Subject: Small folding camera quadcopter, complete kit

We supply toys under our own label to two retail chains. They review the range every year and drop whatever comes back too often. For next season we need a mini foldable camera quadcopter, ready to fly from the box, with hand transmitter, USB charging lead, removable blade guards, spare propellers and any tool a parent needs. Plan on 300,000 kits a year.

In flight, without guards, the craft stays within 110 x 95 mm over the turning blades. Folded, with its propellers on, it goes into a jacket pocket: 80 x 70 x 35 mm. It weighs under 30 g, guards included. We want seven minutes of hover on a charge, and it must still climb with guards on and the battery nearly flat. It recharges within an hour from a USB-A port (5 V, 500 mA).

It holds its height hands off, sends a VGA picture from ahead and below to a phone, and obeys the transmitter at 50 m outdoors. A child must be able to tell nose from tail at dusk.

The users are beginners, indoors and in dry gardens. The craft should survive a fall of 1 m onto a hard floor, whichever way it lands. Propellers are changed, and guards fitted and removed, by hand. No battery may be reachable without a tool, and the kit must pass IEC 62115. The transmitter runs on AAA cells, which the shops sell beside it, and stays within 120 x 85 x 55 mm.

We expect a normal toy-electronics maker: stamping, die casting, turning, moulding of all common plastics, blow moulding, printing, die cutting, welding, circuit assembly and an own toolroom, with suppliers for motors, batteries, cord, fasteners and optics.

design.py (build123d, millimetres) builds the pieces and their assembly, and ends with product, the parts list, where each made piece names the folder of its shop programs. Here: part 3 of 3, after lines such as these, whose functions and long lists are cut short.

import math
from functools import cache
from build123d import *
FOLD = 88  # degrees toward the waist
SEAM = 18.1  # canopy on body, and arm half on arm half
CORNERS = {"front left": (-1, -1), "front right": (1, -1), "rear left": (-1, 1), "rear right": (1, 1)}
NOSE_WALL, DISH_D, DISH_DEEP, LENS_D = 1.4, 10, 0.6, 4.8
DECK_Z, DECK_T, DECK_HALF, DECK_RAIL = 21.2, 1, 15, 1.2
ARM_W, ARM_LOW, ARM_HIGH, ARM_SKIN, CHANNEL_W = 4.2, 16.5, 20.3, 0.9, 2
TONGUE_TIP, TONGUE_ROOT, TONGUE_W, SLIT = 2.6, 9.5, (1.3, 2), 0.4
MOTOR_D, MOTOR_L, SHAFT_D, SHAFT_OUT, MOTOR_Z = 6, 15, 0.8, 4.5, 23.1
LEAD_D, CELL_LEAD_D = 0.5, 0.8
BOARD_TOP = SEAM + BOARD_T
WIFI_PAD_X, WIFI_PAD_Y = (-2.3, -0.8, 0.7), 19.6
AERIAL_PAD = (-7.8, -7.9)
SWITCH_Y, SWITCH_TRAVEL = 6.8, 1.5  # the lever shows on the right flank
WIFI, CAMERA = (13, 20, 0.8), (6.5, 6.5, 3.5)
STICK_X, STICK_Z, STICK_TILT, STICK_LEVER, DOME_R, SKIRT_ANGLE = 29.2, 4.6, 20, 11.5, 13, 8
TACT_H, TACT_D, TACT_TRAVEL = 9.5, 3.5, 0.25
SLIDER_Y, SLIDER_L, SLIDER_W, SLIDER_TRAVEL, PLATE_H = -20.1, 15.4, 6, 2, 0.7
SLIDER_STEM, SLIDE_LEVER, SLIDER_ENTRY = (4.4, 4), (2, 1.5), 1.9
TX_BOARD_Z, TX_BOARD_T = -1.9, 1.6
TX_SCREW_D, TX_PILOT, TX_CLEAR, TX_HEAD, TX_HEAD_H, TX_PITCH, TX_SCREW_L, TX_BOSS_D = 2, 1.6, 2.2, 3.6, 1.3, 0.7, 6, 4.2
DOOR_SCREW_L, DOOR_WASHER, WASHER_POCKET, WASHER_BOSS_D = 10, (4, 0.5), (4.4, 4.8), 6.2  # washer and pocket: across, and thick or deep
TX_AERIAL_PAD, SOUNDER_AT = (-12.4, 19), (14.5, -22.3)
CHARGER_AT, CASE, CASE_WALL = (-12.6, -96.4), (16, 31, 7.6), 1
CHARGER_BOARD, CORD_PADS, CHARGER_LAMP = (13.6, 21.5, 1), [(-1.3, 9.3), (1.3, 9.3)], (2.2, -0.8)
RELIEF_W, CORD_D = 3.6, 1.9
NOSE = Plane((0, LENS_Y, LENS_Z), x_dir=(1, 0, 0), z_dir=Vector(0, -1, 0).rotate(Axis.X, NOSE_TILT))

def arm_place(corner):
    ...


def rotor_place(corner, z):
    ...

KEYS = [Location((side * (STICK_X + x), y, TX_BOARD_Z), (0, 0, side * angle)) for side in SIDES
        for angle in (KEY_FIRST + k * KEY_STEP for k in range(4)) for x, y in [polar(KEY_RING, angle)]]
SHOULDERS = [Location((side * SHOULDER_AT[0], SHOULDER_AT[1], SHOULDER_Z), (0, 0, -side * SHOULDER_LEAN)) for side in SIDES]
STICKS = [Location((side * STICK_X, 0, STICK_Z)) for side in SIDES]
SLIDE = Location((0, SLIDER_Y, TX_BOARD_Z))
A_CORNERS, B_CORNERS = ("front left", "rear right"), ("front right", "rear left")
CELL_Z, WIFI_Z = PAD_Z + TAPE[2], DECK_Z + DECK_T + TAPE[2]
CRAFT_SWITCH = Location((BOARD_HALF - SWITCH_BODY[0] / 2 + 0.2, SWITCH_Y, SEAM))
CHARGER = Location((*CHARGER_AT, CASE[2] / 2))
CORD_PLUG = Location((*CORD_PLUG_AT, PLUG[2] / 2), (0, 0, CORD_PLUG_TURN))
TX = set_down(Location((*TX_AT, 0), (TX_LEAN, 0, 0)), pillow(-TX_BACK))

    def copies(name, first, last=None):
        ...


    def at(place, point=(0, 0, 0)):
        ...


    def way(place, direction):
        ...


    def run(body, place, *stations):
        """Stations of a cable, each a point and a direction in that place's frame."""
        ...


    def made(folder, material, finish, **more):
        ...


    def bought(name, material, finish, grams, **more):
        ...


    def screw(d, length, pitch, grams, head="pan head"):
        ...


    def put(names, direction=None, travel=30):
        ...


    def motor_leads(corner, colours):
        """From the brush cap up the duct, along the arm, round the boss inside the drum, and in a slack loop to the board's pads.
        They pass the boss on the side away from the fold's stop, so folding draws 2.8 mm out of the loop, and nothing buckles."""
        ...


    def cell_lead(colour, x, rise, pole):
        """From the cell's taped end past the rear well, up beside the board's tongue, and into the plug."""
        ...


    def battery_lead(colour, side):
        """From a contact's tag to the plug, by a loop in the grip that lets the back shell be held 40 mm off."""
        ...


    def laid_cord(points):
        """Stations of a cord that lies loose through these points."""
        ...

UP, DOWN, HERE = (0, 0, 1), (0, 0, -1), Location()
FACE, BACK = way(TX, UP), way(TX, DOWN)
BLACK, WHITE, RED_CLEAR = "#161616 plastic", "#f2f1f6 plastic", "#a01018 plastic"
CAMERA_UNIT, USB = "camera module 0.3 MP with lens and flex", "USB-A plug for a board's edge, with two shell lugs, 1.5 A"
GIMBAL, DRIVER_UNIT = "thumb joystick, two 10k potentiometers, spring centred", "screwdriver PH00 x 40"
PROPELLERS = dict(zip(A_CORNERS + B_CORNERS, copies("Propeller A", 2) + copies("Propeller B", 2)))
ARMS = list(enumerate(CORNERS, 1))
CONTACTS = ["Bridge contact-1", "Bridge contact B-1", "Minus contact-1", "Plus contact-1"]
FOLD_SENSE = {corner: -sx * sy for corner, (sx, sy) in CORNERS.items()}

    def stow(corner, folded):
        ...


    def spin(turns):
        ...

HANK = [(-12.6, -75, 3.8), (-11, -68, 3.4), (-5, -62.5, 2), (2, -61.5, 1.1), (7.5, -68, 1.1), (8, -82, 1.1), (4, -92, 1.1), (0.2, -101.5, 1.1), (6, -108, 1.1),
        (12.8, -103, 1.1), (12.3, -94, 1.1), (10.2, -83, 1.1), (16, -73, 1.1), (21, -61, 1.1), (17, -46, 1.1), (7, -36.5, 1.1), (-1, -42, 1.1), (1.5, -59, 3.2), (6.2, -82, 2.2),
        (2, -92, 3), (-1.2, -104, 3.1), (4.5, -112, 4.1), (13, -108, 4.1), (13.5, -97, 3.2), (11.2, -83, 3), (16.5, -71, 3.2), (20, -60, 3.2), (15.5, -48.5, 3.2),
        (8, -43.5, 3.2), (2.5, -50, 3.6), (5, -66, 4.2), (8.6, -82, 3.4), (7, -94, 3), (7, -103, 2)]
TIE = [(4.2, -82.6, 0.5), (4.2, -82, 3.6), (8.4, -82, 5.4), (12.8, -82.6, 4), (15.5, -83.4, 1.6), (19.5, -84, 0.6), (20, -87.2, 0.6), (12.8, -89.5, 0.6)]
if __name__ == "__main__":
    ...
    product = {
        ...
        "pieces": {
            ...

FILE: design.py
            "Battery plug": bought("plug JST PH, 2 keyed poles, 2.0 pitch, 2 A, on two leads", "PA6", "white plastic", 0.12),
            "Bridge contact": bought("AAA battery contact with two lances, spring 7 mm free, and stud", "spring steel, nickel plated", "nickel", 0.7, flexible=True),
            "Bridge contact B": bought("AAA battery contact with two lances, spring 7 mm free, and stud, opposite hand", "spring steel, nickel plated", "nickel", 0.7, flexible=True),
            "Minus contact": bought("AAA battery contact with two lances, spring 7 mm free, and solder tag", "spring steel, nickel plated", "nickel", 0.4, flexible=True),
            "Plus contact": bought("AAA battery contact with two lances, stud and solder tag", "spring steel, nickel plated", "nickel", 0.3, flexible=True),
            "AAA cell": {"bought": "CELL AAA", "material": "steel can, alkaline", "finish": "silver foil", "grams": 11.3},
            "Transmitter screw": screw(TX_SCREW_D, TX_SCREW_L, TX_PITCH, 0.2),
            "Door screw": screw(TX_SCREW_D, DOOR_SCREW_L, TX_PITCH, 0.25, "countersunk"),
            "Door washer": bought("retaining washer for a 2 mm screw, 4 x 0.5", "PA6", WHITE, 0.01),
            "Charger top": made("charger_top", "ABS", BLACK),
            "Charger bottom": made("charger_bottom", "ABS", BLACK),
            "Charger board": made("charger_board", "FR4", "green"),
            "USB shell": bought(USB, "stainless steel 304", "nickel", 1.38),
            "USB insert": bought(USB, "pbt", BLACK, 0.9),
            "Cord relief": bought("moulded strain relief of a two-core cord", "PVC", "black rubber", 0.15),
            "Cord plug": bought("plug, 2 keyed poles, 2.0 pitch, on a two-core cord", "PA6", BLACK, 0.25),
            "Screwdriver handle": bought(DRIVER_UNIT, "PS", "clear", 2),
            "Screwdriver blade": bought(DRIVER_UNIT, "steel, nickel plated", "nickel", 1.5),
            "Guide": bought("printed user's guide, folded leaflet", "paper", "white paper", 5),
        },
        "bodies": {
            "frame": ["Lower body-1"],
            **{f"{c} arm": [f"Lower arm-{k}", f"Upper arm-{k}", f"Motor can-{k}"] for k, c in ARMS},
            **{f"{c} propeller": [f"Motor shaft-{k}", PROPELLERS[c]] for k, c in ARMS},
            "power lever": ["Power switch lever-1"],
            **{f"cradle {k}": [f"Stick cradle-{k}"] for k in (1, 2)},
            **{f"stick {k}": [f"Stick lever-{k}", f"Stick knob-{k}"] for k in (1, 2)},
            **{f"face key {k}": [f"Key plunger-{k}", f"Face key-{k}"] for k in range(1, 9)},
            **{f"shoulder key {k}": [f"Shoulder plunger-{k}", f"Shoulder key-{k}"] for k in (1, 2)},
            "slider": ["Slide switch lever-1", "Slider-1"],
        },
        # Motors and stick knobs sit on crush ribs and are shut in as well; the propellers are a plain push fit, to be changed by hand.
        # Keys and slider lie loose on their switches, captive behind the shell.
        # The battery plugs are held by their friction locks. The charger is welded ultrasonically.
        "joins": [
            *[[f"Motor can-{k}", f"Lower arm-{k}", "press"] for k, _ in ARMS],
            *[[f"Upper arm-{k}", f"Lower arm-{k}", "snap"] for k, _ in ARMS],
            *[[PROPELLERS[c], f"Motor shaft-{k}", "press"] for k, c in ARMS],
            ["Camera-1", "Lower body-1", "glue"],
            ["Foam tape-1", "Lower body-1", "glue"], ["Flight cell-1", "Foam tape-1", "glue"], ["Insulator-1", "Flight cell-1", "glue"],
            ["Foam tape-2", "Deck-1", "glue"], ["WiFi board-1", "Foam tape-2", "glue"], ["Barometer foam-1", "Deck-1", "glue"],
            *[[f"Lead relief-{k}", "Flight board-1", "glue"] for k, _ in ARMS],
            ["Power switch-1", "Flight board-1", "solder"], ["Charging socket-1", "Flight board-1", "solder"],
            ["Cell socket-1", "Flight board-1", "solder"], ["Cell plug-1", "Cell socket-1", "press"],
            ["Battery socket-1", "Transmitter board-1", "solder"], ["Battery plug-1", "Battery socket-1", "press"],
            *[[contact, "Back shell-1", "snap"] for contact in CONTACTS],
            *[[part, "Transmitter board-1", "solder"] for part in (*copies("Stick gimbal", 2), *copies("Key switch", 8), *copies("Shoulder switch", 2), "Slide switch-1", "Indicator LED-1")],
            *[[f"Stick knob-{k}", f"Stick lever-{k}", "press"] for k in (1, 2)],
            ["Charger top-1", "Charger bottom-1", "weld"], ["USB insert-1", "Charger board-1", "solder"], ["USB shell-1", "Charger board-1", "solder"],
        ],
        "joints": [
            *[{"name": f"{c} fold", "type": "hinge", "on": "frame", "moves": f"{c} arm", "at": at(arm_place(c), (0, 0, SEAM)), "axis": [0, 0, FOLD_SENSE[c]],
               "range": [0, FOLD], "holds_by": [f"Lower arm-{k}", "Lower body-1"], "after": {f"{c} rotor": stow(c, FOLD)}} for k, c in ARMS],
            *[{"name": f"{c} rotor", "type": "hinge", "on": f"{c} arm", "moves": f"{c} propeller", "at": at(rotor_place(c, MOTOR_Z)), "axis": UP} for _, c in ARMS],
            {"name": "craft power", "type": "slide", "on": "frame", "moves": "power lever", "at": at(CRAFT_SWITCH), "axis": [0, 1, 0], "range": [0, SWITCH_TRAVEL],
             "holds_by": ["Power switch lever-1", "Power switch-1"]},
            # Sticks and keys keep no setting: they spring back inside the bought units that holds_by names
            *[{"name": name, "type": "hinge", "on": "frame", "moves": f"cradle {k}", "at": at(TX * STICKS[k - 1]), "axis": [-1, 0, 0],
               "range": [-STICK_TILT, STICK_TILT], "holds_by": [f"Stick cradle-{k}", f"Stick gimbal-{k}"]} for k, name in ((1, "throttle"), (2, "pitch"))],
            *[{"name": name, "type": "hinge", "on": f"cradle {k}", "moves": f"stick {k}", "at": at(TX * STICKS[k - 1]), "axis": way(TX, (0, 1, 0)),
               "range": [-STICK_TILT, STICK_TILT], "holds_by": [f"Stick lever-{k}", f"Stick cradle-{k}"]} for k, name in ((1, "yaw"), (2, "roll"))],
            *[{"name": f"key {k}", "type": "slide", "on": "frame", "moves": f"face key {k}", "at": at(TX * p, (0, 0, 3.5)), "axis": BACK, "range": [0, TACT_TRAVEL],
               "holds_by": [f"Key plunger-{k}", f"Key switch-{k}"]} for k, p in enumerate(KEYS, 1)],
            *[{"name": f"shoulder {k}", "type": "slide", "on": "frame", "moves": f"shoulder key {k}", "at": at(TX * p), "axis": way(TX * p, (0, -1, 0)),
               "range": [0, TACT_TRAVEL], "holds_by": [f"Shoulder plunger-{k}", f"Shoulder switch-{k}"]} for k, p in enumerate(SHOULDERS, 1)],
            {"name": "transmitter power", "type": "slide", "on": "frame", "moves": "slider", "at": at(TX * SLIDE, (0, 0, 4)), "axis": [-1, 0, 0], "range": [0, SLIDER_TRAVEL],
             "holds_by": ["Slide switch lever-1", "Slide switch-1"]},
        ],
        "stops": [{"joint": f"{c} fold", "at": end, "between": [f"Lower arm-{k}", "Lower body-1"]} for k, c in ARMS for end in (0, FOLD)],
        # The tongue in each lower arm bends up as its pip leaves one dimple in the lug for the other.
        "limbs": [{"name": f"{c} detent", "of": f"Lower arm-{k}", "at": at(arm_place(c), (TONGUE_ROOT, 0, ARM_LOW + ARM_SKIN / 2)), "axis": way(arm_place(c), (0, 1, 0)), "range": [0, 5.5],
                   "box": [[TONGUE_TIP - SLIT / 2, -TONGUE_W[1] / 2 - 0.02, ARM_LOW - 1], [TONGUE_ROOT, TONGUE_W[1] / 2 + 0.02, ARM_LOW + ARM_SKIN + 0.2]]} for k, c in ARMS],
        "followers": [{"joint": f"{c} detent", "between": [f"{c} detent", "Lower body-1"], "toward": -1} for c in CORNERS],
        # The motor's 50000 rpm free at 3.7 V make 0.7 mN m per A: 0.5 mN m at its rated 0.8 A, and 1.6 stalled (2.3 A).
        # At full throttle a propeller takes 0.38 mN m at 38000 rpm and lifts 10 g: 40 g in all, and 35 g on a cell at 3.4 V.
        "drives": [{"joint": f"{c} rotor", "by": [f"Motor can-{k}", f"Motor shaft-{k}"], "rated": 0.0005, "peak": 0.0016, "speed": 50000 * 6} for k, c in ARMS],
        "tools": [{"on": "Camera-1", "at": at(NOSE.location), "payload_kg": 0.002}],  # the only payload is the two guards, and they clip on the pods
        "balances": True,

        # Rails of the craft
        #   VBAT 3.7 V from the 200 mAh cell, by its red and black leads and keyed plug: 1.5 A in hover, 1.7 A with the guards, 2.7 A at full throttle.
        #   The cell is charged through the tail socket; its protection board limits voltage and current, and nothing senses its temperature.
        #   VSW 3.7 V, 0.27 A, all that the power switch carries: the WiFi board (red, black and yellow wires), the two eye LEDs and the regulator.
        #   3.0 V, 40 mA, from the regulator: controller, inertial sensor, barometer, radio and tail LED, all on the flight board.
        #   Each motor, 0.8 A: VBAT and an AO3400A (5.7 A) with a flyback diode, by its own pair of leads through the arm.
        #   Red and blue leads: clockwise; black and white: anticlockwise. The camera hangs on the WiFi board by its flex.
        #   There are no brakes or encoders. With the switch off, the gates' pull-downs stop all four motors.
        # Transmitter: 4.5 V, 30 mA from three AAA cells by two leads and a keyed plug, through a diode and the slide switch to a 3.0 V regulator.
        # Charging lead: USB 5 V into a 4.2 V, 0.3 A charge controller, and by the two-core cord to the plug.
        "cables": [
            *[lead for c in CORNERS for lead in motor_leads(c, ("white", "black") if c in A_CORNERS else ("red", "blue"))],
            cell_lead("red", -3.1, (-6.3, 24.3), -1), cell_lead("black", -2.2, (-6.3, 25.6), 1),
            *[{"d": LEAD_D, "finish": f"{colour} plastic", "through": run("frame", HERE, ((x, WIFI_PAD_Y, BOARD_TOP), UP), ((x, WIFI_PAD_Y - 2.4, DECK_Z + 1.4), (0, -1, 0.55)),
                                                                          ((x, WIFI[1] / 2 + 1, WIFI_Z + 1.1), (0, -1, 0)), ((x, WIFI[1] / 2 - 1.5, WIFI_Z + 1.05), (0, -1, 0)))}
              for colour, x in zip(("black", "yellow", "red"), WIFI_PAD_X)],
            {"d": 0.3, "finish": "#b87818 plastic", "through": [*run("frame", NOSE.location, ((0, 3, -NOSE_WALL - CAMERA[2]), DOWN)),
                                                                *run("frame", HERE, ((0, -18, 22.4), (0, 1, 0.6)), ((0, 0.3 - WIFI[1] / 2, WIFI_Z + 1.2), (0, 1, 0)))]},
            {"d": LEAD_D, "finish": "grey plastic", "through": run("frame", HERE, ((*AERIAL_PAD, BOARD_TOP), UP), ((AERIAL_PAD[0], AERIAL_PAD[1] + 1.8, 20.7), (0, 1, 0)),
                                                                   ((AERIAL_PAD[0], 4.5, 20.7), (0, 1, 0)), ((-4, 8.7, 20.7), (1, 0, 0)), ((6.5, 8.7, 20.7), (1, 0, 0)))},
            battery_lead("red", -1), battery_lead("black", 1),
            {"d": LEAD_D, "finish": "grey plastic", "through": run("frame", TX, ((*TX_AERIAL_PAD, TX_BOARD_Z), UP), ((-9, TX_AERIAL_PAD[1] + 2, 3), (1, 0, 0)),
                                                                   ((16, TX_AERIAL_PAD[1] + 2, 3), (1, 0, 0)))},
            *[{"d": 0.8, "finish": f"{colour} plastic", "through": run("frame", CHARGER, ((*pad, 0.4), (0, 1, 0)), ((math.copysign(0.45, pad[0]), CASE[1] / 2 - 2.2, 0.2), (0, 1, 0)),
                                                                       ((math.copysign(0.45, pad[0]), CASE[1] / 2, 0), (0, 1, 0)))}
              for colour, pad in zip(("black", "red"), CORD_PADS)],
            {"d": CORD_D, "finish": "black rubber", "through": [*run("frame", CHARGER, ((0, CASE[1] / 2, 0), (0, 1, 0))), *laid_cord(HANK), *run("frame", CORD_PLUG, ((0, 4.5, 0), (0, -1, 0)))]},
            {"d": 0.9, "finish": "black plastic", "through": laid_cord(TIE)},
        ],
        # Leads are laid with their motors, and soldered to the top of the board while it is dead: the cell is plugged in last; these are no steps of their own
        # The transmitter is built face down, so that its keys and window lie in the front shell when the board comes.
        "order": [
            *[{"group": f"{c} arm", "steps": [put(f"Lower arm-{k}"), put([f"Motor can-{k}", f"Motor shaft-{k}"], UP)]} for k, c in ARMS],
            {"group": "flight board", "steps": [put("Flight board-1"), put(["Power switch-1", "Power switch lever-1"], DOWN), put("Charging socket-1", DOWN), put("Cell socket-1", UP)]},
            {"group": "deck", "steps": [put("Deck-1"), put("Barometer foam-1", DOWN)]},
            put("Lower body-1"),
            {"put": ["Camera-1", "Camera lens-1"], "path": [way(NOSE.location, (0, 0, -1.8)), [0, 0, 20]]},
            put("Foam tape-1", UP), put("Flight cell-1", UP), put("Insulator-1", UP),
            *[put(f"@{c} arm", UP) for c in CORNERS], put(copies("Upper arm", 4), UP),
            put("@flight board", UP), put(copies("Body screw", 2), UP), {"put": copies("Lead relief", 4), "in_place": "poured"},
            put("@deck", UP), put(copies("Pivot screw", 4), UP), put("Foam tape-2", UP), put("WiFi board-1", UP), put("Cell plug-1", UP),
            put("Canopy-1", UP), put(copies("Body screw", 3, 6), DOWN),
            put(list(PROPELLERS.values()), UP),
            {"group": "transmitter board", "steps": [
                put("Transmitter board-1"),
                *[put([f"Key switch-{k}", f"Key plunger-{k}"], FACE) for k in range(1, 9)],
                *[put([f"Stick gimbal-{k}", f"Stick cradle-{k}", f"Stick lever-{k}"], FACE) for k in (1, 2)],
                *[put([f"Shoulder switch-{k}", f"Shoulder plunger-{k}"], FACE) for k in (1, 2)],
                put(["Slide switch-1", "Slide switch lever-1"], FACE), put("Indicator LED-1", FACE),
                put("Battery socket-1", BACK), put(copies("Stick knob", 2), FACE),
                *[put(f"Shoulder key-{k}", way(TX * p, (0, 1, 0))) for k, p in enumerate(SHOULDERS, 1)]]},
            {"group": "battery bay", "steps": [put("Back shell-1"), put(CONTACTS, BACK)]},
            {"group": "transmitter", "steps": [
                put("Front shell-1"), {"put": ["Slider-1"], "path": [[-SLIDER_TRAVEL / 2 - SLIDER_ENTRY, 0, 0], way(TX, (0, 0, 20))]},
                put(copies("Face key", 8), BACK), put("Red window-1", BACK), put("@transmitter board", BACK), put(copies("Transmitter screw", 4), BACK),
                put("Battery plug-1", BACK), put("@battery bay", BACK), put(copies("Transmitter screw", 5, 8), BACK),
                put(copies("AAA cell", 3), BACK), put(copies("Door washer", 2), BACK), put("Battery door-1", BACK), put(copies("Door screw", 2), BACK)]},
            {"group": "charger board", "steps": [put("Charger board-1"), put(["USB shell-1", "USB insert-1"], UP)]},
            {"group": "charger", "steps": [put("Charger bottom-1"), put("@charger board", UP), put("Cord relief-1", UP), put("Charger top-1", UP)]},
            put("@transmitter", UP, 90), put("@charger", UP), put("Cord plug-1", UP),
            put([*copies("Propeller A", 3, 4), *copies("Propeller B", 3, 4)], UP),
            put(["Screwdriver handle-1", "Screwdriver blade-1"], UP), put("Guide-1", UP), put(copies("Guard", 2), UP),
        ],
        "beside": ["Back shell-1", "Charger bottom-1", "Cord plug-1", *copies("Propeller A", 3, 4), *copies("Propeller B", 3, 4),
                   "Screwdriver handle-1", "Screwdriver blade-1", "Guide-1", *copies("Guard", 2)],
        "show": [
            *[{"move": {**{f"{c} fold": folded for c in CORNERS}, **{f"{c} rotor": stow(c, folded) for c in CORNERS}}, "seconds": seconds}
              for folded, seconds in ((0, 0.3), (FOLD, 1.1), (0, 1.1))],
            {"move": {"craft power": SWITCH_TRAVEL, "transmitter power": SLIDER_TRAVEL, "key 1": TACT_TRAVEL}, "seconds": 0.3},
            {"light": True, "seconds": 0.2},
            {"move": {**spin(2), "key 1": 0, "throttle": STICK_TILT}, "seconds": 1, "steady": True},
            {"move": {**spin(6), "throttle": 0, "pitch": STICK_TILT, "yaw": STICK_TILT}, "seconds": 1.2, "steady": True},
            {"move": {**spin(10), "pitch": 0, "yaw": 0, "roll": -STICK_TILT}, "seconds": 1.2, "steady": True},
        ],
        "spec": {"grams": 122, "volts": 3.7, "watts": 6.3, "run_hours": 0.117},
    }
